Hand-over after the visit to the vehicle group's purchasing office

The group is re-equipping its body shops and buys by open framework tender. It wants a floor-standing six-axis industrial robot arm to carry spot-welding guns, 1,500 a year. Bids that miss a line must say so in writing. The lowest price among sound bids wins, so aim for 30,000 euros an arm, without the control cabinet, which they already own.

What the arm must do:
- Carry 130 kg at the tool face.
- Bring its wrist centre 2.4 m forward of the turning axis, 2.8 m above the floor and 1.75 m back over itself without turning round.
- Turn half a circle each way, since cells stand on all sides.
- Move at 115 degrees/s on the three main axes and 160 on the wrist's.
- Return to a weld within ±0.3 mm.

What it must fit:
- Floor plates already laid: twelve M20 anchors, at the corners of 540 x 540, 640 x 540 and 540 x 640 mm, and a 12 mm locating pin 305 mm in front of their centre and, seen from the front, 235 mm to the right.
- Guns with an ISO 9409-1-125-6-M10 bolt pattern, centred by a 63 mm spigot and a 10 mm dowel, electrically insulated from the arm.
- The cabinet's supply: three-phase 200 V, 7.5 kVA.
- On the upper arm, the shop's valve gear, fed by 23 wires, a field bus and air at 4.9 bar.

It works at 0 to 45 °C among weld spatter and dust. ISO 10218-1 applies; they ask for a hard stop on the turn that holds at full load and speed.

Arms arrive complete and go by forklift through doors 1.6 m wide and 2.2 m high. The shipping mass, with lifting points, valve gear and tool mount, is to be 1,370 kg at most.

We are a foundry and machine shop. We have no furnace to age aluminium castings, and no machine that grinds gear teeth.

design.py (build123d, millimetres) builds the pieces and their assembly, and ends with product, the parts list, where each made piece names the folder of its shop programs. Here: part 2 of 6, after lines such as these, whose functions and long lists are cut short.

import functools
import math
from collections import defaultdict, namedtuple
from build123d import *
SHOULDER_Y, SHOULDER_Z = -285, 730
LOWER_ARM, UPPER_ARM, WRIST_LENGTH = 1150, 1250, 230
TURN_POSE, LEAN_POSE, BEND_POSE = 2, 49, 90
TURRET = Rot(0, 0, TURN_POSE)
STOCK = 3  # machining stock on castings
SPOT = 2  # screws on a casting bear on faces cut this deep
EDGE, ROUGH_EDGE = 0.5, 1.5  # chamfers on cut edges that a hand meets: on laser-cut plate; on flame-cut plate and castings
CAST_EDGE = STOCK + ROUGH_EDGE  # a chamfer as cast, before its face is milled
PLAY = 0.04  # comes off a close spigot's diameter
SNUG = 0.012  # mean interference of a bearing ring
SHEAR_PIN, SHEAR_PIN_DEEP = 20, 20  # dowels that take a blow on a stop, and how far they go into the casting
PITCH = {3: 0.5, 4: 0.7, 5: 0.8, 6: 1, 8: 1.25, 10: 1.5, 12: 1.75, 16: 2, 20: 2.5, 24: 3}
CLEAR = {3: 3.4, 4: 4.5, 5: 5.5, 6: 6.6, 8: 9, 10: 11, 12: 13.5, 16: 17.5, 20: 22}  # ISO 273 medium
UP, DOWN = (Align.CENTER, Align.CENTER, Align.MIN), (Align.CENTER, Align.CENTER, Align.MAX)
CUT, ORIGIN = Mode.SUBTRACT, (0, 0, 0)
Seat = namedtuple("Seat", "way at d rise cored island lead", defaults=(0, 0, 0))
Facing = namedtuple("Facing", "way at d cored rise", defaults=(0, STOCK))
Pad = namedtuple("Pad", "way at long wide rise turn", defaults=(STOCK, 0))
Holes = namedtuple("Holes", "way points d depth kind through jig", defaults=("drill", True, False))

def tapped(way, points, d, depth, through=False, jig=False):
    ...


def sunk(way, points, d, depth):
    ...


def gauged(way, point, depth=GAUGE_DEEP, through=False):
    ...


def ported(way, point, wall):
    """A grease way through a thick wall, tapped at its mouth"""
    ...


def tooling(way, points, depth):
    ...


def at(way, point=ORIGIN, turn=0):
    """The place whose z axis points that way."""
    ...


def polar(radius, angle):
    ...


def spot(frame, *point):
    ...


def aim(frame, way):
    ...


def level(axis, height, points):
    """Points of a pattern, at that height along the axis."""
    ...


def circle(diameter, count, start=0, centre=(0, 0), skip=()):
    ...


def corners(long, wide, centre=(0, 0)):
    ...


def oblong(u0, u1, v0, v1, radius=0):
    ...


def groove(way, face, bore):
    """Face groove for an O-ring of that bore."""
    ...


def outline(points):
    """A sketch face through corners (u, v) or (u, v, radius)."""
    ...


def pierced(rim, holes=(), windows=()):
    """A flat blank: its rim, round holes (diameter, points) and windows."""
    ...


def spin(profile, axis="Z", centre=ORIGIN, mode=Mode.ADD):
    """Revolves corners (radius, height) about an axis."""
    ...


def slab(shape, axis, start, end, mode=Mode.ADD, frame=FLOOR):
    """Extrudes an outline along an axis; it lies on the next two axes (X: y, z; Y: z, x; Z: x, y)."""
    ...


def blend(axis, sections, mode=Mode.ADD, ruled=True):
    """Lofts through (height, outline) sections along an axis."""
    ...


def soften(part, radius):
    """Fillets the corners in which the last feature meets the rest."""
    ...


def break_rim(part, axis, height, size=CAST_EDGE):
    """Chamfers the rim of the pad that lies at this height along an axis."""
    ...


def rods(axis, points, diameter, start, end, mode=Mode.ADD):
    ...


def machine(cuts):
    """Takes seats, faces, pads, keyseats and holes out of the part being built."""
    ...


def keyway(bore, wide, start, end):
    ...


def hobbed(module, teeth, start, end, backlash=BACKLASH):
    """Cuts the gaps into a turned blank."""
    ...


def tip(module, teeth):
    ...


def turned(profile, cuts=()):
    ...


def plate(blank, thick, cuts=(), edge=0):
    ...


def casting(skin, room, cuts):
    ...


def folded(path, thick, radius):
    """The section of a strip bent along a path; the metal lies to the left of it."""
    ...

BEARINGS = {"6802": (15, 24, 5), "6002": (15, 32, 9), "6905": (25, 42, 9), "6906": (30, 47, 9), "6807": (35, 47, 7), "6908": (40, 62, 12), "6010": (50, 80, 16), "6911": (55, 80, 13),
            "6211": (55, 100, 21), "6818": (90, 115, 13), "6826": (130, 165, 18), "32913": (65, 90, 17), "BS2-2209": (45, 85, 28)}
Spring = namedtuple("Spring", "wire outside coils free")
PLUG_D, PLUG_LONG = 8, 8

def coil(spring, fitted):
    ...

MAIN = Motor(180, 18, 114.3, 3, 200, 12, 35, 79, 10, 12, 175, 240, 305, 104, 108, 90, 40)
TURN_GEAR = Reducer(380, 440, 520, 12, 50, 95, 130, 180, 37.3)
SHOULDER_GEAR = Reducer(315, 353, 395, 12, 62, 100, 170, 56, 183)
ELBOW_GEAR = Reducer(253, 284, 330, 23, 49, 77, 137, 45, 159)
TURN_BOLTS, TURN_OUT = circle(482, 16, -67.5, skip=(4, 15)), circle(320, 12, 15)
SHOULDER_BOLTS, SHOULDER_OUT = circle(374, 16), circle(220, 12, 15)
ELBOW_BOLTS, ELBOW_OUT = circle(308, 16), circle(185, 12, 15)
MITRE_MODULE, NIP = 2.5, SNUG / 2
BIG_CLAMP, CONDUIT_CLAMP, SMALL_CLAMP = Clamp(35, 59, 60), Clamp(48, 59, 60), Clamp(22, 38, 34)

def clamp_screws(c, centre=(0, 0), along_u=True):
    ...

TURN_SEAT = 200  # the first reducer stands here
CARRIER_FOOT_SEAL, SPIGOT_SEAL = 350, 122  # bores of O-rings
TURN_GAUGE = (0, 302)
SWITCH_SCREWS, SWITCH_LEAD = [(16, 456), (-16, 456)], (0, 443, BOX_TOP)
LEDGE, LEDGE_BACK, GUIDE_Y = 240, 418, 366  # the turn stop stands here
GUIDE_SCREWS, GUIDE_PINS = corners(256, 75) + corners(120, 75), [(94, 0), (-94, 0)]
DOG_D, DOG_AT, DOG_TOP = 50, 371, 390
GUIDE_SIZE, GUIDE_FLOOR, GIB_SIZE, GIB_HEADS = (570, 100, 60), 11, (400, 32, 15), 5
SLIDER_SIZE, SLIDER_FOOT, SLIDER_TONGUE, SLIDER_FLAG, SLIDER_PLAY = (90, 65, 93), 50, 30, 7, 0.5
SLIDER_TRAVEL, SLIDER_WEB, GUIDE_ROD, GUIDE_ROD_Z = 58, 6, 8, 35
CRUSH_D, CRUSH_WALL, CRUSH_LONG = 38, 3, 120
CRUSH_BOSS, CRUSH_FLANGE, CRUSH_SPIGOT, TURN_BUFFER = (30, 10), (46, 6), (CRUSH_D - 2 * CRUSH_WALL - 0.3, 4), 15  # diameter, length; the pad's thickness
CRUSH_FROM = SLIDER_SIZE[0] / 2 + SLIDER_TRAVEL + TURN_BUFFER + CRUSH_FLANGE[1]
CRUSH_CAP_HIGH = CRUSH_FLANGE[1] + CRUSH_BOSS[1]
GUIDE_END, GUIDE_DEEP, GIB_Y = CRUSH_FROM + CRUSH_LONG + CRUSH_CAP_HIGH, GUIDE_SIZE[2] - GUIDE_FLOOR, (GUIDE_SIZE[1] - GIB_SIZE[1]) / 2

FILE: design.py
SLIDER_NECK, SLIDER_BACK, SLIDER_SHOULDER = GIB_Y - GIB_SIZE[1] / 2 - SLIDER_PLAY, SLIDER_SIZE[1] - SLIDER_FOOT / 2, GUIDE_DEEP - SLIDER_PLAY
CENTRING_SPRING, CENTRING_FITTED = Spring(1, 12, 32, 170), CRUSH_FROM - CRUSH_CAP_HIGH - SLIDER_WEB / 2
GUIDE_CUTS = [Pad("+Z", (0, 0, GUIDE_FLOOR), 2 * GUIDE_END, SLIDER_FOOT + SLIDER_PLAY, GUIDE_DEEP),
              Holes("-Z", level("Z", 0, GUIDE_SCREWS), CLEAR[12], GUIDE_SIZE[2], jig=True), Holes("+Z", level("Z", GUIDE_FLOOR, GUIDE_PINS), SHEAR_PIN, GUIDE_FLOOR, "ream"),
              *[Holes(way, [(side * GUIDE_SIZE[0] / 2, 0, GUIDE_ROD_Z)], GUIDE_ROD + 0.1, GUIDE_SIZE[0] / 2 - GUIDE_END, jig=True) for way, side in (("+X", 1), ("-X", -1))]]
GIB_SCREWS = [(x, y - GIB_Y) for x, y in GUIDE_SCREWS if y > 0]
GIB_CUTS = [sunk("+Z", level("Z", GIB_SIZE[2], GIB_SCREWS), 20, GIB_SIZE[2] - GIB_HEADS), Holes("-Z", level("Z", 0, GIB_SCREWS), CLEAR[12], GIB_HEADS, jig=True)]
SLIDER_CUTS = [Pad("+Z", (0, -SLIDER_NECK - 10, SLIDER_SHOULDER), 120, 20, SLIDER_SIZE[2] - SLIDER_SHOULDER),
               Pad("+Y", (0, SLIDER_NECK, SLIDER_SHOULDER + 10), 20, 120, SLIDER_BACK - SLIDER_NECK), Pad("+Y", (0, SLIDER_FOOT / 2, 25), 60, 120, SLIDER_BACK - SLIDER_FOOT / 2),
               *[Pad("+Z", (s * (SLIDER_TONGUE / 2 + 22), SLIDER_BACK - SLIDER_FLAG - 32, SLIDER_SIZE[2] - 27), 44, 64, 27) for s in (1, -1)],
               *[sunk(way, [(side * SLIDER_SIZE[0] / 2, 0, GUIDE_ROD_Z - GUIDE_FLOOR)], 13, (SLIDER_SIZE[0] - SLIDER_WEB) / 2) for way, side in (("+X", 1), ("-X", -1))],
               Holes("+X", [(SLIDER_SIZE[0] / 2, 0, GUIDE_ROD_Z - GUIDE_FLOOR)], GUIDE_ROD + 1, (SLIDER_SIZE[0] + SLIDER_WEB) / 2)]
CRUSH_CAP_HOLE = GUIDE_ROD + 0.2
CRUSH_CAP = [(CRUSH_CAP_HOLE / 2, -CRUSH_SPIGOT[1]), (CRUSH_SPIGOT[0] / 2, -CRUSH_SPIGOT[1], -0.5), (CRUSH_SPIGOT[0] / 2, 0), (CRUSH_FLANGE[0] / 2, 0), (CRUSH_FLANGE[0] / 2, CRUSH_FLANGE[1]),
             (CRUSH_BOSS[0] / 2, CRUSH_FLANGE[1]), (CRUSH_BOSS[0] / 2, CRUSH_CAP_HIGH, -0.5), (CRUSH_CAP_HOLE / 2, CRUSH_CAP_HIGH)]
SWITCH_HIGH, SWITCH_GAP, SWITCH_FRONT = 30, 2.5, LEDGE_BACK + 4


def make_stop_guide():
    return plate(corners(*GUIDE_SIZE[:2]), GUIDE_SIZE[2], GUIDE_CUTS, EDGE)


def make_stop_gib():
    return plate(corners(*GIB_SIZE[:2]), GIB_SIZE[2], GIB_CUTS)


def make_stop_slider():
    return plate(oblong(-SLIDER_SIZE[0] / 2, SLIDER_SIZE[0] / 2, -SLIDER_FOOT / 2, SLIDER_BACK), SLIDER_SIZE[2], SLIDER_CUTS)


def make_crush_tube():
    return turned(oblong(CRUSH_D / 2 - CRUSH_WALL, CRUSH_D / 2, 0, CRUSH_LONG))


def make_crush_cap():
    return turned(CRUSH_CAP)


def turn_buffer_blank():
    return Face(Wire.make_circle(CRUSH_FLANGE[0] / 2), [Wire.make_circle(CRUSH_BOSS[0] / 2 + 0.25)])


def make_turn_buffer():
    return plate(turn_buffer_blank(), TURN_BUFFER)


def make_guide_rod():
    return turned(oblong(0, GUIDE_ROD / 2, -GUIDE_SIZE[0] / 2, GUIDE_SIZE[0] / 2))


def make_centring_spring():
    return coil(CENTRING_SPRING, CENTRING_FITTED)


def make_overtravel_switch():
    with BuildPart() as switch:
        slab(pierced(oblong(-21, 21, SWITCH_FRONT, 472, 4), [(CLEAR[5], SWITCH_SCREWS)]), "Z", 0, SWITCH_HIGH)
        rods("Y", [(16, 0)], 18, GUIDE_Y + SLIDER_BACK + SWITCH_GAP, SWITCH_FRONT)
    return switch.part


# ---------------------------------------------------------------- turret
SKIRT = TURN_SEAT + TURN_GEAR.flange_to
RIM_Z, RIM_HIGH, RIM_IN, RIM_OUT = 325, 20, 312, 344
BRIM, DECK, BOLT_FLOOR = 359, 426, 404
RIM_SCREWS = circle(650, 8, 22.5)
GEAR_MODULE, CENTRE_TEETH, TURN_PINION_TEETH = 2.5, 117, 24
TOWER_ANGLE, TOWER_TOP, TOWER_BEARING = 22.5, 600, 498
TOWER = polar(GEAR_MODULE * (CENTRE_TEETH + TURN_PINION_TEETH) / 2, TOWER_ANGLE)
TOWER_BOLTS = circle(MAIN.bolts, 4, 45 + TOWER_ANGLE, TOWER)
CENTRE_FOOT, CENTRE_RIM, CENTRE_BEARING, CENTRE_SEAL = 348, (352, 377), 389, 410
CENTRE_SEAT = BEARINGS["6826"][2] + 1  # the reducer holds the centre gear endwise, so this bearing's outer ring slides in a deeper seat
CENTRE_SCREWS = circle(160, 6)
AXIS_2 = (SHOULDER_Y, SHOULDER_Z)
RING_R, RING_LEFT, RING_RIGHT, WALL_R, WALL_LEFT = 228, -72, 50, 254, 22
HUB_FACE = -145  # the shoulder reducer reaches into the lower arm's hub, toward the balancer's pull; its carrier meets the arm here
SHOULDER_SEAT, SHOULDER_WEB = HUB_FACE + SHOULDER_GEAR.flange_to, 35
PLATE_PILOT, PLATE_FACE, PLATE_SEAL, SHOULDER_MOTOR = 396, 77, 410, 130  # pilot and seal
PLATE_BOLTS = circle(477, 16, 11.25)
TAIL, TAIL_FACE, TAIL_BORE = (700, 655), -350, 50  # the balancer's fixed pivot
SHOULDER_RANGE, OVERRUN = (-60, 76), 1.5  # the buffers stand this far beyond the range
BOSS_HALF, BUFFER_AT, BUFFER_D, BUFFER_HIGH = 115, 232, 50, 15
SHOULDER_STOPS = [(Pos(0, *AXIS_2) * Rot(end - side * OVERRUN, 0, 0), side) for end, side in zip(SHOULDER_RANGE, (1, -1))]
BUFFER_SEATS = [(aim(f, (0, -s, 0)), spot(f, -34, s * (BOSS_HALF + BUFFER_HIGH), BUFFER_AT)) for f, s in SHOULDER_STOPS]
OUTRIGGER_SCREWS = [(-130, -40), (-130, -100), (-205, -105)]
TURRET_PLUGS = [(150, -110), (-40, 170)]
TURRET_CLAMP = (175, -70)
TURN_SEAL = 448
SHOULDER_GAUGE = Rot(80, 0, 0)
BRIM_BOSSES, BRIM_BOSS = [polar(300, a - 90) for a in (-22, 22)], (34, 16)
BRIM_HOLES = [polar(r, -43) for r in (286, 304)]  # for a user's limit switch dog
# The skirt is cored from inside between its bolts, and stays solid under the ring and the tail arm
SKIRT_POCKET, SKIRT_POCKET_Z = oblong(200, 249, -29, 29), (SKIRT + 44, DECK - 18)
SKIRT_POCKETS = [Rot(0, 0, 22.5 * (k + 0.5)) for k in range(16) if k not in (5, 6, 11, 12)]
# The web under the ring is a closed box, which balancer and turn twist; its core is held through a round-ended window in its back wall
WEB_X, WEB_BACK, WEB_WALL, WEB_BACK_WALL = (RING_LEFT + 4, WALL_LEFT - 2), -95, 16, 30
WEB_WINDOW, WEB_WINDOW_Z = (60, 36), 485


def on_axis_2(x, points=((0, 0),)):
    return level("X", x, [(SHOULDER_Y + u, SHOULDER_Z + v) for u, v in points])


TURRET_TAIL_CUTS = [Facing("-X", (TAIL_FACE, *TAIL), 100), Seat("-X", (TAIL_FACE + 50, *TAIL), TAIL_BORE, 50, lead=1), tapped("-X", [(TAIL_FACE + 50, *TAIL)], 16, 34)]
TURRET_CUTS = [
    Holes("+Z", level("Z", BRIM, RIM_SCREWS), CLEAR[6], BRIM - RIM_Z - RIM_HIGH, jig=True),
    Facing("-Z", (0, 0, SKIRT), 530, 430),
    Seat("-Z", (0, 0, SKIRT + 38), TURN_GEAR.spigot, 38, 430, lead=1),
    groove("-Z", (0, 0, SKIRT), TURN_SEAL),
    Seat("-Z", (0, 0, CENTRE_BEARING + CENTRE_SEAT), 165, CENTRE_SEAT, 112, lead=1),
    Seat("-Z", (0, 0, CENTRE_SEAL), 152, 2, 112),
    Seat("-Z", (0, 0, CENTRE_SEAL + 12), 130, 12, 112, lead=1),
    Holes("-Z", level("Z", SKIRT, TURN_BOLTS), CLEAR[16], BOLT_FLOOR - SKIRT),
    *[sunk("+Z", level("Z", top, bolts), 26, top - BOLT_FLOOR)  # round the deck, past tower and tail arm
      for top, bolts in ((DECK, TURN_BOLTS[:3]), (TOWER_TOP + STOCK, TURN_BOLTS[3:5]), (DECK, TURN_BOLTS[5:7]), (DECK + 90, TURN_BOLTS[7:10]), (DECK, TURN_BOLTS[10:13]))],
    Pad("+Z", (*TOWER, TOWER_TOP), 196, 196, turn=TOWER_ANGLE),
    Seat("+Z", (*TOWER, TOWER_TOP - 8), MAIN.pilot, 8, 104, lead=1), groove("+Z", (*TOWER, TOWER_TOP), SPIGOT_SEAL),
    Seat("+Z", (*TOWER, TOWER_BEARING), 99, 26, 88), Holes("+Z", [(*TOWER, TOWER_BEARING + 26)], 100 - SNUG, 26, "skim", False),  # the cast cone above it leads the bearing in
    tapped("+Z", level("Z", TOWER_TOP, TOWER_BOLTS), 12, 25, True),
    Facing("+X", on_axis_2(RING_RIGHT)[0], 2 * WALL_R + 4, 384),
    Seat("+X", on_axis_2(RING_RIGHT - 10)[0], PLATE_PILOT, 10, 384, lead=1),
    Seat("-X", on_axis_2(SHOULDER_SEAT)[0], SHOULDER_GEAR.flange + 4, STOCK, SHOULDER_GEAR.spigot - 10),
    Seat("-X", on_axis_2(SHOULDER_SEAT + SHOULDER_WEB + 1)[0], SHOULDER_GEAR.spigot, SHOULDER_WEB + 1, SHOULDER_GEAR.spigot - 10, lead=1),
    groove("+X", on_axis_2(RING_RIGHT)[0], PLATE_SEAL),
    tapped("-X", on_axis_2(SHOULDER_SEAT, SHOULDER_BOLTS), 12, 25),
    tapped("+X", on_axis_2(RING_RIGHT, PLATE_BOLTS), 10, 18),
    tapped("+Z", level("Z", DECK, OUTRIGGER_SCREWS), 8, 14, jig=True),
    tapped("+Z", level("Z", DECK, clamp_screws(SMALL_CLAMP, TURRET_CLAMP)), 6, 14, jig=True),
    tapped("+Z", level("Z", DECK, TURRET_PLUGS), PLUG_D, 18, True, True),
    *[tapped(way, [point], 8, 16, jig=True) for way, point in BUFFER_SEATS],
    tapped("+Z", level("Z", BRIM, BRIM_HOLES), 8, BRIM - RIM_Z - RIM_HIGH, True, True),
    gauged("+Z", (*TURN_GAUGE, BRIM), BRIM - RIM_Z - RIM_HIGH, True), gauged(aim(SHOULDER_GAUGE, "+Z"), spot(Pos(0, *AXIS_2) * SHOULDER_GAUGE, -28, 0, RING_R)),
]


@functools.cache
def turret_skin():
    with BuildPart() as skin:
        under = RIM_Z + RIM_HIGH
        spin([(0, SKIRT - STOCK), (260, SKIRT - STOCK), (262, under, 8), (338, under), (337, BRIM, 4), (268, BRIM, 12), (264, DECK, 8), (0, DECK)])
        slab([(-480, 640), (-450, 480, 60), (-322, 412, 100), (-316, 355), (WEB_BACK, 355), (WEB_BACK, 520, 80), (-70, 690)], "X", *WEB_X)  # web under the ring
        soften(skin, 8)
        spin([(0, RING_LEFT), (RING_R, RING_LEFT, 4), (RING_R, WALL_LEFT, 4), (WALL_R, WALL_LEFT, 3), (WALL_R, RING_RIGHT + STOCK, -CAST_EDGE), (0, RING_RIGHT + STOCK)], "X", (0, *AXIS_2))
        for frame, side in SHOULDER_STOPS:
            face = BOSS_HALF + BUFFER_HIGH
            slab([(side * face, 150), (side * face, 262, 5), (side * 222, 196, 12), (side * 215, 40)], "X", -63, -5, frame=frame)
            soften(skin, 4)
        spin([(0, DECK - 30), (90, DECK - 30), (88, DECK + 8), (78, DECK + 24, 20), (74, TOWER_TOP - 45, 15), (88, TOWER_TOP - 24), (0, TOWER_TOP - 24)], "Z", (*TOWER, 0))
        slab(oblong(-92, 92, -92, 92, 16), "Z", TOWER_TOP - 25, TOWER_TOP + STOCK, frame=Pos(*TOWER) * Rot(0, 0, TOWER_ANGLE))
        soften(skin, 8)
        break_rim(skin, Axis.Z, TOWER_TOP - 25, ROUGH_EDGE)
        break_rim(skin, Axis.Z, TOWER_TOP + STOCK)
        # The tail arm narrows, so that the upper arm's flange passes it over the back
        blend("Y", [(60, oblong(372, 424, -225, -110, 14)), (190, oblong(368, 495, -224, -126, 16)), (340, oblong(420, 555, -226, -154, 14)),
                    (510, oblong(505, 635, -229, -174, 12)), (TAIL[0], oblong(TAIL[1] - 52, TAIL[1] + 52, -230, -175, 12))], ruled=False)
        soften(skin, 8)
        spin([(0, TAIL_FACE - STOCK), (42, TAIL_FACE - STOCK), (48, -236, 6), (62, -234, 3), (62, -172, 3), (0, -172)], "X", (0, *TAIL))
        soften(skin, 14)
        rods("Z", TURN_BOLTS[13:], 28, BOLT_FLOOR, DECK, CUT)  # cast, as no cutter reaches beside the ring
        spin([(0, RIM_Z - 6), (DOG_D / 2, RIM_Z - 6, 8), (DOG_D / 2, DOG_TOP + 1, 10), (0, DOG_TOP + 1)], "Z", (0, -DOG_AT, 0))  # stop dog
        slab([(-50, -255), (1 - DOG_D / 2, 8 - DOG_AT), (DOG_D / 2 - 1, 8 - DOG_AT), (50, -255)], "Z", under + 1, DOG_TOP)
        for x, y in BRIM_BOSSES:
            spin([(0, BRIM - 1), (BRIM_BOSS[0] / 2 + 1, BRIM - 1), (BRIM_BOSS[0] / 2, BRIM + BRIM_BOSS[1], 6), (0, BRIM + BRIM_BOSS[1])], "Z", (x, y, 0))
    return skin.part


def skirt_pocket():
    with BuildPart() as pocket:
        slab(SKIRT_POCKET, "Z", *SKIRT_POCKET_Z)
        fillet(pocket.edges(), 10)
    return pocket.part


@functools.cache
def turret_room():
    with BuildPart() as room:
        spin([(0, SKIRT - 20), (217, SKIRT - 20), (217, DECK - 18, 8), (104, DECK - 18, 4), (100, CENTRE_BEARING, 3), (58, CENTRE_BEARING), (58, DECK + 20), (0, DECK + 20)])
        with Locations(*SKIRT_POCKETS):
            add(skirt_pocket())
        rods("Z", OUTRIGGER_SCREWS + clamp_screws(SMALL_CLAMP, TURRET_CLAMP), 24, DECK - 26, DECK, CUT)  # bosses keep the tapped holes blind
        spin([(0, 340), (46, 340), (46, TOWER_BEARING + 22), (54, TOWER_BEARING + 30), (54, TOWER_TOP + 20), (0, TOWER_TOP + 20)], "Z", (*TOWER, 0))
        back = WEB_BACK - WEB_BACK_WALL
        slab([(-428, 494, 15), (-305, 432, 20), (back, 432, 12), (back, 550, 10), (-285, 484, 240), (-435, 545, 6)], "X", WEB_X[0] + WEB_WALL, WEB_X[1] - WEB_WALL)
        slab([(*p, WEB_WINDOW[1] / 2) for p in corners(*WEB_WINDOW, (WEB_WINDOW_Z, sum(WEB_X) / 2))], "Y", back, WEB_BACK + 15)
        blend("Y", [(150, oblong(428, 458, -207, -137, 8)), (235, oblong(396, 496, -209, -149, 8)), (340, oblong(436, 540, -212, -168, 8)),
                    (510, oblong(523, 617, -213, -190, 8)), (TAIL[0], oblong(TAIL[1] - 30, TAIL[1] + 30, -213, -192, 8))])
        spin([(0, -252), (26, -252, 6), (32, -224), (44, -216, 6), (44, -130), (0, -130)], "X", (0, *TAIL))
        rods("X", [TAIL], TAIL_BORE - 2 * STOCK, TAIL_FACE - 20, TAIL_FACE + 47)
        mouth, bore, web = SHOULDER_GEAR.flange / 2 + 6, SHOULDER_GEAR.spigot / 2 - STOCK, SHOULDER_SEAT + SHOULDER_WEB
        spin([(0, RING_LEFT - 20), (mouth, RING_LEFT - 20), (mouth, SHOULDER_SEAT - STOCK, 3), (bore, SHOULDER_SEAT - STOCK), (bore, web), (212, web, 8), (212, WALL_LEFT, 8),
              (195, RING_RIGHT - 14), (195, RING_RIGHT + 20), (0, RING_RIGHT + 20)], "X", (0, *AXIS_2))
    return room.part


def make_turret():
    return casting(turret_skin(), turret_room(), TURRET_CUTS + TURRET_TAIL_CUTS)


RIM_CUTS = [tapped("+Z", level("Z", RIM_HIGH, RIM_SCREWS), 6, RIM_HIGH, True, True)]


def red_rim_blank():
    return Face(Wire.make_circle(RIM_OUT), [Wire.make_circle(RIM_IN)])


def make_red_rim():
    return plate(red_rim_blank(), RIM_HIGH, RIM_CUTS, EDGE)


CENTRE_REGISTER = TURN_GEAR.input + 0.1
CENTRE_GEAR = [(58, CENTRE_FOOT), (CENTRE_REGISTER / 2, CENTRE_FOOT), (CENTRE_REGISTER / 2, CENTRE_FOOT - 3, -0.5), (100, CENTRE_FOOT - 3, -1), (100, CENTRE_RIM[0]),
               (tip(GEAR_MODULE, CENTRE_TEETH), CENTRE_RIM[0]), (tip(GEAR_MODULE, CENTRE_TEETH), CENTRE_RIM[1]), (69.5, CENTRE_RIM[1]), (69.5, CENTRE_BEARING),
               (65 + NIP, CENTRE_BEARING), (65 + NIP, CENTRE_BEARING + 18, -1), (58, CENTRE_BEARING + 18, -1)]
CENTRE_GEAR_CUTS = [Holes("+Z", level("Z", CENTRE_RIM[1], CENTRE_SCREWS), CLEAR[8], CENTRE_RIM[1] - CENTRE_FOOT, jig=True)]


def make_centre_gear():
    with BuildPart() as gear:
        spin(CENTRE_GEAR)
        machine(CENTRE_GEAR_CUTS)
        hobbed(GEAR_MODULE, CENTRE_TEETH, *CENTRE_RIM)
    return gear.part


# Sleeve gears on a keyed shaft of 35, held by an end screw; lengths run from the unit's face toward -z
Sleeve = namedtuple("Sleeve", "teeth shaft shoulder start end nose", defaults=(0,))
SLEEVE_MOUTH, SLEEVE_WEB, SLEEVE_D, NOSE_D = 8, 16, 55 + SNUG, 29.99
TURN_PINION = Sleeve(TURN_PINION_TEETH, MAIN.shaft_long, TOWER_TOP - TOWER_BEARING, TOWER_TOP - CENTRE_RIM[1] - 2, TOWER_TOP - CENTRE_RIM[0] + 2)
TURN_NECK = (50, -TURN_PINION.start, 20 - TURN_PINION.start)  # diameter, from, to: the hob runs out here
ELBOW_PINION = Sleeve(31, MAIN.shaft_long, 102, 123, 153, 39)  # its nose runs in a bearing in the casing's wall
ELBOW_WHEEL = Sleeve(33, 53, 29, 64, 90)


def sleeve_profile(g):
    r, web = tip(GEAR_MODULE, g.teeth), -g.shaft - SLEEVE_WEB
    nose = [(NOSE_D / 2, -g.end - g.nose, -1.5), (NOSE_D / 2, -g.end)] if g.nose else []
    return [(11, -g.end - g.nose), *nose, (r, -g.end), (r, -g.start), (31.5, -g.start), (31.5, -g.shoulder), (SLEEVE_D / 2, -g.shoulder), (SLEEVE_D / 2, -SLEEVE_MOUTH, -1),
            (MAIN.shaft / 2, -SLEEVE_MOUTH, -1), (MAIN.shaft / 2, -g.shaft), (CLEAR[12] / 2, -g.shaft), (CLEAR[12] / 2, web), (11, web)]


def necked(d, start, end):
    spin(oblong(d / 2, d / 2 + 10, start, end), mode=CUT)


def sleeve_gear(g):
    with BuildPart() as gear:
        spin(sleeve_profile(g))
        if g == TURN_PINION:
            necked(*TURN_NECK)
        keyway(MAIN.shaft, MAIN.key, -g.shaft + 3, -SLEEVE_MOUTH)
        hobbed(GEAR_MODULE, g.teeth, -g.end, -g.start)
    return gear.part


def make_turn_pinion():
    return sleeve_gear(TURN_PINION)


def make_elbow_pinion():
    return sleeve_gear(ELBOW_PINION)


def make_elbow_gear():
    return sleeve_gear(ELBOW_WHEEL)


# ---------------------------------------------------------------- shoulder motor plate, about axis 2
PLATE_PLUGS = [(0, 176), (0, -176)]
PLATE_LIP_SEAL = SHOULDER_MOTOR - 22
MOTOR_PLATE_CUTS = [
    tapped("+X", level("X", PLATE_FACE, PLATE_PLUGS), PLUG_D, 21, True, True),
    Seat("-X", (RING_RIGHT, 0, 0), 2 * WALL_R + 10, 8, island=PLATE_PILOT - PLAY),
    Holes("-X", level("X", RING_RIGHT, PLATE_BOLTS), CLEAR[10], PLATE_FACE - RING_RIGHT),
    Pad("+X", (SHOULDER_MOTOR, 0, 0), 196, 196),
    Seat("+X", (SHOULDER_MOTOR - 6, 0, 0), MAIN.pilot, 6, 62, lead=1),
    Seat("+X", (PLATE_LIP_SEAL, 0, 0), 80, 16, 62, lead=1),
    tapped("+X", level("X", SHOULDER_MOTOR, circle(MAIN.bolts, 4, 45)), 12, 25),
    sunk("+X", level("X", PLATE_FACE, PLATE_BOLTS), 18, 7),
]


@functools.cache
def motor_plate_skin():
    with BuildPart() as skin:
        spin([(0, RING_RIGHT - 8), (PLATE_PILOT / 2 + STOCK, RING_RIGHT - 8), (PLATE_PILOT / 2 + STOCK + 1, RING_RIGHT - STOCK), (WALL_R, RING_RIGHT - STOCK),
              (WALL_R - 0.6, PLATE_FACE, 3), (0, PLATE_FACE)], "X")
        blend("X", [(PLATE_FACE - 2, oblong(-150, 150, -150, 150, 110)), (SHOULDER_MOTOR + STOCK, oblong(-92, 92, -92, 92, 16))])
        soften(skin, 14)
        for s in (1, -1):  # guard round the motor: two cheeks and a sill
            blend("X", [(x, oblong(s * 122 - w, s * 122 + w, -128 - w, top, 3)) for x, w, top in ((PLATE_FACE - 2, 10, 150), (122, 9, 118), (177, 7, -112))])
            soften(skin, 8)
        blend("X", [(PLATE_FACE - 2, oblong(-140, 140, -146, -120, 5)), (196, oblong(-137, 137, -142, -124, 5))])
    return skin.part


@functools.cache
def motor_plate_room():
    with BuildPart() as room:
        spin([(0, RING_RIGHT - 10), (190, RING_RIGHT - 10), (188, PLATE_FACE - 21, 3), (136, PLATE_FACE - 21, 10), (82, 100, 10), (34, 100), (32, 140), (0, 140)], "X")
    return room.part


def make_motor_plate():
    with BuildPart() as part:
        add(casting(motor_plate_skin(), motor_plate_room(), MOTOR_PLATE_CUTS))
        break_rim(part, Axis.X, RING_RIGHT, EDGE)
    return part.part


def make_buffer(across, high, stud):
    return turned([(0, -1.5 * stud), (stud / 2, -1.5 * stud), (stud / 2, 0), (across / 2, 0), (across / 2, high, 3), (0, high)])


# ---------------------------------------------------------------- outrigger that carries the harness out to the turret's left
OUTRIGGER_THICK, INNER_CLAMP, OUTER_CLAMP = 8, Pos(-215, -45), Pos(-425, -60) * Rot(0, 0, 50)
OUTRIGGER_CUTS = [tapped("+Z", [spot(clamp, *p, OUTRIGGER_THICK) for clamp in (INNER_CLAMP, OUTER_CLAMP) for p in clamp_screws(BIG_CLAMP)], 6, OUTRIGGER_THICK, True, True)]


def outrigger_blank():
    end = [(*spot(OUTER_CLAMP, -20, side * 44, 0)[:2], 10) for side in (1, -1)]
    return pierced([(-112, 0, 10), (-420, 0, 30), *end, (-370, -100, 40), (-260, -120, 40), (-112, -120, 10)], [(CLEAR[8], OUTRIGGER_SCREWS)])


def make_outrigger():
    return plate(outrigger_blank(), OUTRIGGER_THICK, OUTRIGGER_CUTS, EDGE)


# ---------------------------------------------------------------- balancer: z runs from the tail pin to the crank pin
CRANK = polar(180, -4)
BALANCER_X, CRANK_FACE = -373, -340


def crank_place(lean):
    return spot(Pos(0, *AXIS_2) * Rot(-lean, 0, 0), 0, *CRANK)[1:]


def balancer_place(lean):
    y, z = crank_place(lean)
    return Pos(BALANCER_X, *TAIL) * Rot(math.degrees(math.atan2(TAIL[0] - y, z - TAIL[1])), 0, 0)


BALANCER, BALANCER_SPAN = TURRET * balancer_place(LEAN_POSE), math.dist(TAIL, crank_place(LEAN_POSE))
POT_OUT, POT_IN, POT_FROM, POT_TO, CAP_THICK, CAP_SPIGOT = 273, 250, 80, 640, 22, 5
POT_SCREWS, CAP_RIM = circle((POT_OUT + POT_IN) / 2, 16, 11.25), CAP_THICK - SPOT  # the caps' rims are faced under the screws' heads
JACK_SCREWS = [(0, 98), (0, -98)]  # two M16, in place of the plugs, hold the piston while the balancer is pinned on or taken off
EYE_R, EYE_NECK, EYE_THICK = 112, 135, 50
ROD_D, ROD_LONG, ROD_THREAD, ROD_ENDS, PISTON_THICK = 40, 550, 24, (30, 36), 30
ROD_FOOT = BALANCER_SPAN - EYE_NECK - ROD_LONG
# Together 72 N/mm: 20 kN at dead centre, 31 kN at full forward lean, where they take 5.6 kN m off the shoulder, and 4.6 kN m at full back lean.
# From the outside in, the springs work at up to 625, 680 and 705 MPa, which their wire bears without presetting, and keep the gaps of EN 13906-1.
# Their ends are ground flat; the middle one is left-handed, and guides the inner.
SPRINGS = {"Inner": Spring(15, 140, 17.5, 785), "Middle": Spring(19, 184, 13.75, 815), "Outer": Spring(25, 242, 10.5, 790)}
SPRING_STEP = 5  # piston and rod cap centre each spring on a step, which is the seat of the next
SPRING_SEATS = {name: (ROD_FOOT - k * SPRING_STEP, POT_TO - CAP_SPIGOT - (2 - k) * SPRING_STEP) for k, name in enumerate(SPRINGS)}
SPRING_PILOTS = {name: s.outside / 2 - s.wire - 1 for name, s in SPRINGS.items()}
LUG_HALF, LUG_R, BUSH_OUT = 20, 60, 48
EYE_SCREWS = circle(146, 4, 45)
EYE_NIPPLE, TAIL_NIPPLE = ((*polar(1, 65), 0), (*polar(EYE_R - 1, 65), 29)), ("-Z", (0, 0, -LUG_R))

BALANCER_TUBE = oblong(POT_IN / 2, POT_OUT / 2, POT_FROM, POT_TO)
BALANCER_TUBE_CUTS = [tapped("-Z", level("Z", POT_FROM, POT_SCREWS), 6, 17, jig=True), tapped("+Z", level("Z", POT_TO, POT_SCREWS), 6, 17, jig=True)]
TAIL_CAP_CUTS = [Seat("+Z", (0, 0, POT_FROM), POT_OUT + 24, CAP_SPIGOT, island=POT_IN - 0.1), Seat("-Z", (0, 0, POT_FROM - CAP_RIM), POT_OUT + 7, SPOT, island=POT_IN - 2),
                 Holes("+Z", level("Z", POT_FROM, POT_SCREWS), CLEAR[6], CAP_THICK), tapped("+Z", level("Z", POT_FROM + CAP_SPIGOT, JACK_SCREWS), 16, CAP_THICK + CAP_SPIGOT, True),
                 Seat("-X", (LUG_HALF + 1, 0, 0), 78, 2 * LUG_HALF + 1, 70), Seat("-X", (14, 0, 0), 85 - SNUG, LUG_HALF + 14, 78, lead=1), *ported(*TAIL_NIPPLE, LUG_R - 36)]
BUSH_LONG, ROD_CAP_FOOT, ROD_CAP_TOP = 40, POT_TO - CAP_SPIGOT - 3 * SPRING_STEP, POT_TO + CAP_THICK + 3
ROD_CAP_CUTS = [tooling("-Z", level("Z", ROD_CAP_FOOT, circle(76, 2, 90)), ROD_CAP_TOP - ROD_CAP_FOOT),  # they vent the tube too
                Seat("-Z", (0, 0, POT_TO), POT_OUT + 24, CAP_SPIGOT, island=POT_IN - 0.1), Holes("-Z", level("Z", POT_TO, POT_SCREWS), CLEAR[6], CAP_THICK),
                Seat("-Z", (0, 0, ROD_CAP_FOOT + BUSH_LONG), BUSH_OUT, BUSH_LONG, 42, lead=1), Seat("+Z", (0, 0, POT_TO + CAP_RIM), POT_OUT + 7, SPOT, island=POT_IN - 2)]
PISTON_D = POT_IN - 0.3  # it slides in the greased, honed bore
BALANCER_PISTON = [((ROD_THREAD - PITCH[ROD_THREAD]) / 2, -PISTON_THICK), (PISTON_D / 2, -PISTON_THICK, -1), (PISTON_D / 2, -2 * SPRING_STEP, -1),
                   *[(SPRING_PILOTS[name], (k - 2 + rise) * SPRING_STEP, -rise) for k, name in enumerate(reversed(SPRINGS)) for rise in (0, 1)],
                   (ROD_D / 2 + 1, SPRING_STEP), (ROD_D / 2 + 1, 0), ((ROD_THREAD - PITCH[ROD_THREAD]) / 2, 0)]
PISTON_CUTS = [tapped("+Z", [ORIGIN], ROD_THREAD, PISTON_THICK, True, True),
               Holes("+Z", level("Z", SPRING_STEP, circle(80, 4)), 14, PISTON_THICK + SPRING_STEP, jig=True)]  # the air passes here

BALANCER_ROD = [(0, -ROD_ENDS[0]), (ROD_THREAD / 2, -ROD_ENDS[0], -2), (ROD_THREAD / 2, 0), (ROD_D / 2, 0, -1.5), (ROD_D / 2, ROD_LONG, -1.5),
                (ROD_THREAD / 2, ROD_LONG), (ROD_THREAD / 2, ROD_LONG + ROD_ENDS[1], -2), (0, ROD_LONG + ROD_ENDS[1])]
ROD_RELIEF, ROD_RELIEF_D = 6, 19.6
ROD_THREADS = [{"male": True, "d": ROD_THREAD, "pitch": 3, "from": (0, 0, a), "to": (0, 0, b)} for a, b in ((-ROD_ENDS[0], -ROD_RELIEF), (ROD_LONG + ROD_ENDS[1], ROD_LONG + ROD_RELIEF))]
CRANK_SEAL, EYE_GAP, CRANK_BEARINGS = (75, 90, 8), 8, (8, 33)  # a lip seal shuts the eye toward the arm, the cover outside
EYE_WEB = CRANK_BEARINGS[0] + BEARINGS["32913"][2]
ROD_EYE_CUTS = [tapped("+Z", level("Z", EYE_THICK, EYE_SCREWS), 6, 14), tooling("+Z", level("Z", EYE_THICK, [(0, 98), (0, -98), (-98, 0)]), EYE_THICK),
                Seat("+Z", (0, 0, EYE_WEB - 1), 83, EYE_THICK - EYE_WEB + 1, 74), Seat("+Z", (0, 0, CRANK_BEARINGS[1]), 90 - SNUG, EYE_THICK - CRANK_BEARINGS[1], 83, lead=1),
                Seat("-Z", (0, 0, EYE_WEB), 90 - SNUG, EYE_WEB, 74, lead=1),
                tapped("+X", [(EYE_NECK, 0, EYE_THICK / 2)], ROD_THREAD, 42, jig=True), *ported(*EYE_NIPPLE, EYE_R - 38)]
EYE_COVER = [(50, 0), (85, 0), (85, 10, -1), (62, 10), (58, 36, -3), (0, 36), (0, 32), (50, 32)]
EYE_COVER_CUTS = [Holes("-Z", level("Z", 0, EYE_SCREWS), CLEAR[6], 10, jig=True)]
CRANK_SPIGOT, CRANK_DEEP = 70, 24
CRANK_SEAT, TAIL_SEAT = (64.98, 16, 57.5), (44.98, 9, 36.5)  # diameter, from, to: the inner rings slide on, and are clamped endwise
CRANK_TRACK = (CRANK_SEAL[0], 6, CRANK_SEAT[1])
CRANK_PIN = [(11, 1 - CRANK_DEEP), (CRANK_SPIGOT / 2 - PLAY / 2, 1 - CRANK_DEEP, -1), (CRANK_SPIGOT / 2 - PLAY / 2, 0), (44, 0), (44, CRANK_TRACK[1]), (CRANK_TRACK[0] / 2, CRANK_TRACK[1]),
             (CRANK_TRACK[0] / 2, CRANK_TRACK[2], -1), (CRANK_SEAT[0] / 2, CRANK_SEAT[1]), (CRANK_SEAT[0] / 2, CRANK_SEAT[2], -1), (11, CRANK_SEAT[2])]
CRANK_WASHER = oblong(11, 36, 0, 10, -0.5)
SPACER_WIDE = CRANK_BEARINGS[1] - EYE_WEB  # ground to suit the eye's web as measured, which sets the tapered pair without play
CRANK_SPACER = oblong(32.6, 36, 0, SPACER_WIDE, -0.5)
TAIL_PIN = [(8.75, -49), (TAIL_BORE / 2 - PLAY / 2, -49, -1), (TAIL_BORE / 2 - PLAY / 2, 0), (27, 0), (27, TAIL_SEAT[1]), (TAIL_SEAT[0] / 2, TAIL_SEAT[1]), (TAIL_SEAT[0] / 2, TAIL_SEAT[2], -1), (8.75, TAIL_SEAT[2])]
TAIL_WASHER = [(8.75, 0), (26, 0, -0.5), (26, 7), (48, 7), (48, 13, -1), (8.75, 13)]  # its brim keeps the lug on its bearing, and upright


def make_balancer_tube():
    return turned(BALANCER_TUBE, BALANCER_TUBE_CUTS)


@functools.cache
def tail_cap_skin():
    with BuildPart() as skin:
        back, face = POT_FROM - CAP_THICK, POT_FROM + STOCK
        spin([(0, back), (POT_OUT / 2, back, 1), (POT_OUT / 2, face), (POT_IN / 2 + STOCK, face), (POT_IN / 2 + STOCK, POT_FROM + CAP_SPIGOT), (0, POT_FROM + CAP_SPIGOT)])
        slab([(-74, back + 1), (-LUG_R, -LUG_R, 54), (LUG_R, -LUG_R, 54), (74, back + 1)], "X", -LUG_HALF, LUG_HALF)
        soften(skin, 6)
    return skin.part


def tail_cap_room():
    with BuildPart() as room:
        rods("X", [(0, 0)], 72, -2 * LUG_HALF, 2 * LUG_HALF)
    return room.part


def make_tail_cap():
    return casting(tail_cap_skin(), tail_cap_room(), TAIL_CAP_CUTS)


@functools.cache
def rod_cap_skin():
    foot, face, back = POT_TO - CAP_SPIGOT, POT_TO - STOCK, POT_TO + CAP_THICK
    steps = [(SPRING_PILOTS[name] - rise, seat - rise * SPRING_STEP) for name, (_, seat) in SPRING_SEATS.items() for rise in (1, 0)]
    return turned([(0, ROD_CAP_FOOT), *steps, (POT_IN / 2 + STOCK, foot), (POT_IN / 2 + STOCK, face), (POT_OUT / 2, face), (POT_OUT / 2, back, 1), (46, back), (43, ROD_CAP_TOP), (0, ROD_CAP_TOP)])


def rod_cap_room():
    return turned(oblong(0, 21.5, ROD_CAP_FOOT - 15, ROD_CAP_TOP + 20))


def make_rod_cap():
    return casting(rod_cap_skin(), rod_cap_room(), ROD_CAP_CUTS)


def make_balancer_piston():
    return turned(BALANCER_PISTON, PISTON_CUTS)


def make_balancer_rod():
    with BuildPart() as rod:
        spin(BALANCER_ROD)
        for z in (-ROD_RELIEF, ROD_LONG):
            spin(oblong(ROD_RELIEF_D / 2, ROD_THREAD / 2 + 1, z, z + ROD_RELIEF), mode=CUT)
    return rod.part


def spring_fitted(name):
    return SPRING_SEATS[name][1] - SPRING_SEATS[name][0]


def make_inner_spring():
    return coil(SPRINGS["Inner"], spring_fitted("Inner"))


def make_middle_spring():
    return coil(SPRINGS["Middle"], spring_fitted("Middle"))


def make_outer_spring():
    return coil(SPRINGS["Outer"], spring_fitted("Outer"))


def rod_eye_blank():
    with BuildSketch() as blank:
        Circle(EYE_R)
        add(outline([(60, -80), (120, -36, 20), (EYE_NECK, -36), (EYE_NECK, 36), (120, 36, 20), (60, 80)]))
        add(Rot(0, 0, 65) * outline(oblong(EYE_R - 1, EYE_R + 1, -20, 20)), mode=CUT)  # flat for the nipple
        fillet(blank.vertices().sort_by(Axis.Y)[-2:], 20)
        Circle(38, mode=CUT)
    return blank.face()


def make_rod_eye():
    return plate(rod_eye_blank(), EYE_THICK, ROD_EYE_CUTS, ROUGH_EDGE)


def make_eye_cover():
    return turned(EYE_COVER, EYE_COVER_CUTS)


def make_crank_pin():
    return turned(CRANK_PIN)


def make_crank_washer():
    return turned(CRANK_WASHER)


def make_crank_spacer():
    return turned(CRANK_SPACER)


def make_tail_pin():
    return turned(TAIL_PIN)


def make_tail_washer():
    return turned(TAIL_WASHER)


# ---------------------------------------------------------------- lower arm: z runs from axis 2 to axis 3
# Rows: z, outer side, inner side, front, back, corner radius
ARM_ROWS = [(-30, -338, -88, 233, 214, 40), (65, -338, -88, 226, 203, 40), (160, -340, -88, 198, 170, 40), (300, -372, -94, 160, 135, 42), (420, -400, -116, 142, 126, 44),
            (540, -422, -152, 129, 121, 44), (720, -440, -214, 113, 113, 42), (870, -442, -250, 104, 104, 38), (1000, -438, -256, 104, 104, 36), (1120, -432, -256, 116, 116, 36)]
ARM_WALL, HUB_R, HUB_EDGE, CUP_FLOOR = 9, 228, -78, HUB_FACE - 30  # walls and floors
HUB_BORE, HUB_PILOT, HUB_RING = 424, 6, CUP_FLOOR - 10
HUB_DISH, HUB_MOAT, HUB_FEED, HEAD_DISH, DISH_DEEP = 82, 168, 130, 60, 12  # both floors are cored behind their reducers; a spoke feeds the hub's bolt ring
LOBE_R, LOBE_X, LOBE_POCKET = 135, (-337, -280), (60, 119, -314)  # the pocket (radii, floor) lies inside the cup
BOSS_ROWS = [(-BOSS_HALF, 350, -8), (0, 405, 6), (BOSS_HALF, 350, -8)]  # the stop boss: y, top, inner side
BOSS_WALL, BOSS_ARCH, BOSS_END = 14, 18, 24
HEAD_EDGE, HEAD_FACE, HEAD_FLOOR, HEAD_OUT = -248, -267, -293, -440
HEAD_HAUNCH = (120, 165)  # radii: behind the carrier's seat a cone joins the head's floor to the arm's inner wall
AXIS_3 = (0, LOWER_ARM)
HEAD_BOLTS = [(u, LOWER_ARM + v) for u, v in ELBOW_OUT]
CARRIER_SEAL, HUB_SEAL = 140, 250
GUARD_PATH = [(-498, 170), (-498, 270), (-394, 365), (-428, 535), (-520, 625), (-520, 715)]
GUARD_THICK, GUARD_WIDE, GUARD_BEND = 6, 116, 8
GUARD_CLAMPS = (195, 695)
LAND_TILT = math.degrees(math.atan2(GUARD_PATH[3][0] - GUARD_PATH[2][0], GUARD_PATH[3][1] - GUARD_PATH[2][1]))
LAND = Pos(GUARD_PATH[2][0], 0, GUARD_PATH[2][1]) * Rot(0, LAND_TILT, 0)
LAND_SCREWS = corners(90, 90, (0, 86))
FRONT_PAD_Y, FRONT_PAD_Z = -130, (850, 950)
# The beam across the upper arm is the elbow's stop: its own buffer lands on the arm's front, and its top on a buffer at the arm's back
ELBOW_RANGE, SIDE_CENTRE, BEAM_SECTION, ELBOW_STOP_X, STOP_RIB = (-60, 240), (-400, 10), (50, 100), -280, (754, 770)
BACK_STOP = Pos(0, *AXIS_3) * Rot(-ELBOW_RANGE[1] - OVERRUN, 0, 0) * at("-Z", (ELBOW_STOP_X, SIDE_CENTRE[0], SIDE_CENTRE[1] + BEAM_SECTION[1] / 2 + BUFFER_HIGH))
HEAD_PORT = ("-X", (HEAD_FLOOR - STOCK, *AXIS_3))
HUB_PORT = ("-X", (CUP_FLOOR, 0, -23))  # the shoulder reducer's old grease leaves here, across the gear from the motor plate's inlet
LOWER_ARM_CUTS = [
    Seat("+X", (HUB_FACE, 0, 0), SHOULDER_GEAR.carrier, HUB_PILOT, lead=1), groove("+X", (HUB_FACE, 0, 0), HUB_SEAL),
    tapped("+X", level("X", HUB_FACE, SHOULDER_OUT), 16, 27), *ported(*HUB_PORT, HUB_FACE + HUB_PILOT - CUP_FLOOR),
    Seat("+X", (HEAD_FACE, *AXIS_3), ELBOW_GEAR.carrier - 8, STOCK),
    Seat("+X", (HEAD_FACE, *AXIS_3), ELBOW_GEAR.carrier, HEAD_EDGE - HEAD_FACE, ELBOW_GEAR.carrier - 10, lead=1), groove("+X", (HEAD_FACE, *AXIS_3), CARRIER_SEAL),
    Holes("+X", level("X", HEAD_FACE, HEAD_BOLTS), CLEAR[16], HEAD_FACE - HEAD_FLOOR + STOCK),
    sunk("-X", level("X", HEAD_FLOOR - STOCK, HEAD_BOLTS), 26, STOCK),
    Seat("-X", (CRANK_FACE, *CRANK), 104, STOCK),
    Seat("-X", (CRANK_FACE + CRANK_DEEP, *CRANK), CRANK_SPIGOT, CRANK_DEEP, lead=1),
    tapped("-X", [(CRANK_FACE + CRANK_DEEP, *CRANK)], 20, 32),
    *ported(*HEAD_PORT, HEAD_FACE - HEAD_FLOOR + 2 * STOCK), tapped(aim(BACK_STOP, "+Z"), [spot(BACK_STOP, *ORIGIN)], 8, 16, jig=True),
    gauged(aim(SHOULDER_GAUGE, "+Z"), spot(SHOULDER_GAUGE, -92, 0, HUB_R)), gauged("+Y", (-280, 137, LOWER_ARM)),
    tapped(aim(LAND, "-X"), [spot(LAND, 0, u, v) for u, v in LAND_SCREWS], 8, 14, jig=True),
]


def arm_sections(wall, rows):
    """Sections with 2 degrees of draft from the parting at y = 0."""
    out = []
    for z, left, right, front, back, r in rows:
        a, b, f, k, lean = left + wall, right - wall, front - wall, back - wall, math.tan(math.radians(2))
        out.append((z, [(a, 0), (a + f * lean, -f, r - wall), (b - f * lean, -f, r - wall), (b, 0), (b - k * lean, k, r - wall), (a + k * lean, k, r - wall)]))
    return out


def trough(grow):
    """The harness lies in this hollow of the arm's outer side, under the guard."""
    slab([(235 - grow, -470), (235 - grow, -362 + grow), (340, -322 + grow, 120), (560, -362 + grow, 120), (690 + grow, -445 + grow), (690 + grow, -470)], "Y", -32 - grow, 32 + grow, CUT)


def nest(grow):
    """Leaning fully back, the arm takes the balancer's tube into this hollow of its back"""
    lean, r, end = SHOULDER_RANGE[1] + OVERRUN, POT_OUT / 2 + 8 + grow, POT_TO + CAP_THICK + 15 + grow / 2
    place = (Pos(0, *AXIS_2) * Rot(-lean, 0, 0)).inverse() * balancer_place(lean)
    section = outline([(0, POT_FROM), (r, POT_FROM), (r, end, 30 + grow), (r - 90, end + 90), (0, end + 90)])
    revolve(place * Rot(0, 0, -90) * Rot(90, 0, 0) * section, Axis(place.position, aim(place, "+Z")), mode=CUT)


@functools.cache
def lobe():
    with BuildPart() as part:
        spin([(0, CRANK_FACE - STOCK), (48, CRANK_FACE - STOCK), (50, LOBE_X[0]), (LOBE_R, LOBE_X[0], 5), (LOBE_R, LOBE_X[1], 5), (0, LOBE_X[1])], "X", (0, *CRANK))
        slab(oblong(140, HUB_R - 6, CRANK[1] - 10, CRANK[1] + 10, 4), "X", LOBE_X[1], CUP_FLOOR + 10)  # a web carries the pin's load down to the cup's floor
    return part.part


def lobe_pocket():
    with BuildPart() as pocket:
        spin(oblong(*LOBE_POCKET, LOBE_X[1] + 10, 8), "X", (0, *CRANK))
        rods("X", [(0, 0)], 2 * HUB_R - 44, LOBE_X[0], CUP_FLOOR, Mode.INTERSECT)
    return pocket.part


def boss_sections(wall):
    return [(y, [(180, -120 - wall), (top - wall, -120 - wall), (top - wall, side - wall, 95 - wall), (180, side - wall)]) for y, top, side in BOSS_ROWS]


def boss_hollow():
    with BuildPart() as hollow:
        blend("Y", boss_sections(BOSS_WALL), ruled=False)
        slab(oblong(0, LOWER_ARM, HEAD_OUT, 0), "Y", BOSS_END - BOSS_HALF, BOSS_HALF - BOSS_END, Mode.INTERSECT)
        rods("X", [(0, 0)], 2 * (RING_R + 8 + BOSS_ARCH), CUP_FLOOR, 0, CUT)
    return hollow.part


def hub_moat():
    with BuildPart() as moat:
        spin(oblong(HUB_MOAT, HUB_BORE / 2, HUB_FACE + HUB_PILOT - DISH_DEEP, HUB_EDGE, 10), "X")
        slab(oblong(0, HUB_R, -HUB_FEED / 2, HUB_FEED / 2), "X", CUP_FLOOR, HUB_EDGE, CUT)
    return moat.part


@functools.cache
def lower_arm_skin():
    with BuildPart() as skin:
        blend("Y", boss_sections(0), ruled=False)
        rods("X", [(0, 0)], 2 * RING_R + 16, HUB_EDGE - 8, 40, CUT)  # the stop boss overhangs the turret's ring
        blend("Z", arm_sections(0, ARM_ROWS), ruled=False)
        spin([(0, HUB_EDGE), (HUB_R, HUB_EDGE, 4), (HUB_R, -328), (0, -328)], "X")
        slab([(-260, -184), (30, -347), (30, -400), (-260, -400)], "Y", -300, 300, CUT)  # slanted mouth of the cup
        add(lobe())
        spin([(0, HEAD_EDGE), (140, HEAD_EDGE, 6), (134, -300, 200), (127, HEAD_OUT), (0, HEAD_OUT)], "X", (0, *AXIS_3))
        soften(skin, 14)
        slab([(1020, -446), (1310, -340), (1310, -480), (1020, -480)], "Y", -200, 200, CUT)  # slanted mouth of the head
        slab(oblong(-GUARD_WIDE / 2, GUARD_WIDE / 2, 16, 156, 10), "X", 0, 30, frame=LAND)
        blend("Y", [(FRONT_PAD_Y, oblong(*FRONT_PAD_Z, -428, -318, 8)), (-70, oblong(FRONT_PAD_Z[0] - 8, FRONT_PAD_Z[1] + 20, -432, -312, 8))])
        soften(skin, 14)
        with Locations(BACK_STOP):
            Cone(BUFFER_D / 2 + 10, BUFFER_D / 2 + 1, 45, align=DOWN)
        trough(0)
        nest(0)
    return skin.part


@functools.cache
def lower_arm_room():
    with BuildPart() as room:
        blend("Z", arm_sections(ARM_WALL, ARM_ROWS), ruled=False)
        slab(oblong(-500, 0, -300, 300), "Z", -50, 110, CUT)
        rods("X", [(0, 0)], 2 * HUB_R, CUP_FLOOR, 0, CUT)
        rods("X", [(0, 0)], 2 * HUB_MOAT, HUB_RING, 0, CUT)  # the bolt ring runs all round, and keeps its tapped holes blind
        slab(pierced(oblong(-460, -200, -130, 130), windows=[oblong(-412, -258, -68, 68, 30)]), "Z", *STOP_RIB, CUT)  # rib behind the elbow's stops
        rods("X", [AXIS_3], 250, -460, -240, CUT)
        spin([(0, HEAD_FLOOR), (HEAD_HAUNCH[0], HEAD_FLOOR), (HEAD_HAUNCH[1], HEAD_EDGE), (0, HEAD_EDGE)], "X", (0, *AXIS_3), CUT)
        slab(oblong(-GUARD_WIDE / 2 - 2, GUARD_WIDE / 2 + 2, 14, 158, 10), "X", -5, 32, CUT, LAND)
        trough(ARM_WALL)
        nest(ARM_WALL)
        spin([(0, CUP_FLOOR), (84, CUP_FLOOR), (94, HUB_RING), (126, HUB_RING), (136, CUP_FLOOR), (HUB_R - 14, CUP_FLOOR, 20), (HUB_R - 14, -316), (0, -316)], "X")
        slab((Face(Wire.make_circle(HUB_R - 14)) & outline(oblong(-HUB_R, HUB_R, -HUB_R, -12))).face(), "X", -330, -316)  # the cup's mouth ends in a blunt edge
        slab(oblong(-150, CRANK[0], 36, 120, 10), "X", -324, -316)
        add(lobe(), mode=CUT)
        add(lobe_pocket())
        rods("X", [CRANK], CRANK_SPIGOT - 2 * STOCK, CRANK_FACE - 10, CRANK_FACE + CRANK_DEEP - STOCK)
        spin([(0, HEAD_FLOOR - STOCK), (113, HEAD_FLOOR - STOCK, 5), (113, HEAD_OUT - 20), (0, HEAD_OUT - 20)], "X", (0, *AXIS_3))
        rods("X", [AXIS_3], ELBOW_GEAR.carrier - 2 * STOCK, HEAD_FACE + STOCK, HEAD_EDGE + 10)
        spin([(0, HUB_FACE + HUB_PILOT), (HUB_BORE / 2, HUB_FACE + HUB_PILOT, 12), (HUB_BORE / 2, HUB_EDGE + 10), (0, HUB_EDGE + 10)], "X")  # the shoulder reducer lies here
        add(hub_moat())
        for radius, face, centre in ((HUB_DISH, HUB_FACE, ORIGIN), (HEAD_DISH, HEAD_FACE, (0, *AXIS_3))):
            spin([(0, face - DISH_DEEP), (radius - 4, face - DISH_DEEP, 8), (radius, face + 10), (0, face + 10)], "X", centre)
        add(boss_hollow())
        blend("Y", [(FRONT_PAD_Y + ARM_WALL, oblong(FRONT_PAD_Z[0] + ARM_WALL, FRONT_PAD_Z[1] - ARM_WALL, -418, -328, 6)), (-60, oblong(*FRONT_PAD_Z, -422, -322, 6))])  # hollow of the front pad
        rods("Z", [(-350, 0)], 100, 980, 1080)
    return room.part


def make_lower_arm():
    return casting(lower_arm_skin(), lower_arm_room(), LOWER_ARM_CUTS)


GUARD_CUTS = [Holes(aim(LAND, "+X"), [spot(LAND, 0, u, v) for u, v in LAND_SCREWS], CLEAR[8], GUARD_THICK, jig=True),
              *[tapped("+X", level("X", x, clamp_screws(BIG_CLAMP, (0, z), False)), 6, GUARD_THICK, True, True) for x, z in zip((GUARD_PATH[0][0], GUARD_PATH[-1][0]), GUARD_CLAMPS)]]
GUARD_PLANE = Rot(90, 0, 0)


def make_cable_guard():
    with BuildPart() as guard:
        slab(folded(GUARD_PATH, GUARD_THICK, GUARD_BEND), "Z", -GUARD_WIDE / 2, GUARD_WIDE / 2, frame=GUARD_PLANE)
        ends = [guard.edges().filter_by(Axis.Y).group_by(Axis.Z)[k].sort_by(Axis.X)[0] for k in (0, -1)]
        chamfer(guard.faces().filter_by(Plane.XZ).edges() + ends, EDGE)
        machine(GUARD_CUTS)
    return guard.part


# ---------------------------------------------------------------- elbow casing: axis 3 is x, axis 4 is y
BARREL_R, BARREL_EDGE = 189, -242
ELBOW_SEAT, ELBOW_BACK = HEAD_FACE + ELBOW_GEAR.flange_to, HEAD_FACE + ELBOW_GEAR.long
ELBOW_MOTOR = (85, 0, -GEAR_MODULE * (ELBOW_PINION.teeth + ELBOW_WHEEL.teeth) / 2)  # below the wrist shafts
ELBOW_MOTOR_BOLTS = circle(MAIN.bolts, 4, 45, ELBOW_MOTOR[1:])
ROOT_Y, ROOT_R, ROOT_PILOT, ROOT_BOLTS = -300, 168, 220, circle(300, 16, 11.25)
CASE_Y, CASE_PILOT, CASE_BOLTS = 200, 110, circle(170, 6, skip=(3,))
ROOT_DOWEL, CASE_DOWEL = (0, ROOT_Y, -150), (85, CASE_Y, 0)
CASING_CLAMP, CASING_PAD = (-20, -170), 140
CASING_PLUGS = [(-40, 75), (40, 75)]
CASING_END = 60
MOTOR_POCKET = [(-30, 118, 24), (CASING_END - 20, 148, 12)]  # x, width, corner radius: the motor's flange is cored from inside
SUMP = [(0, -20, 162), (0, -115, 122)]  # grease room under the gears
# Each reducer has a grease room of its own. Lip seals on the roll shaft shut the elbow's at both ends, and the roll reducer's behind
ROLL_SEAL, SEAL_WALL_HOLE, CASING_WALL = (55, 72, 8), 62, (-168, -150)
NOSE_BEARING = ELBOW_MOTOR[0] - ELBOW_PINION.end - ELBOW_PINION.nose + 11
BARREL_PORT = ((0, *polar(1, 60)), (-138, *polar(BARREL_R, 60)))
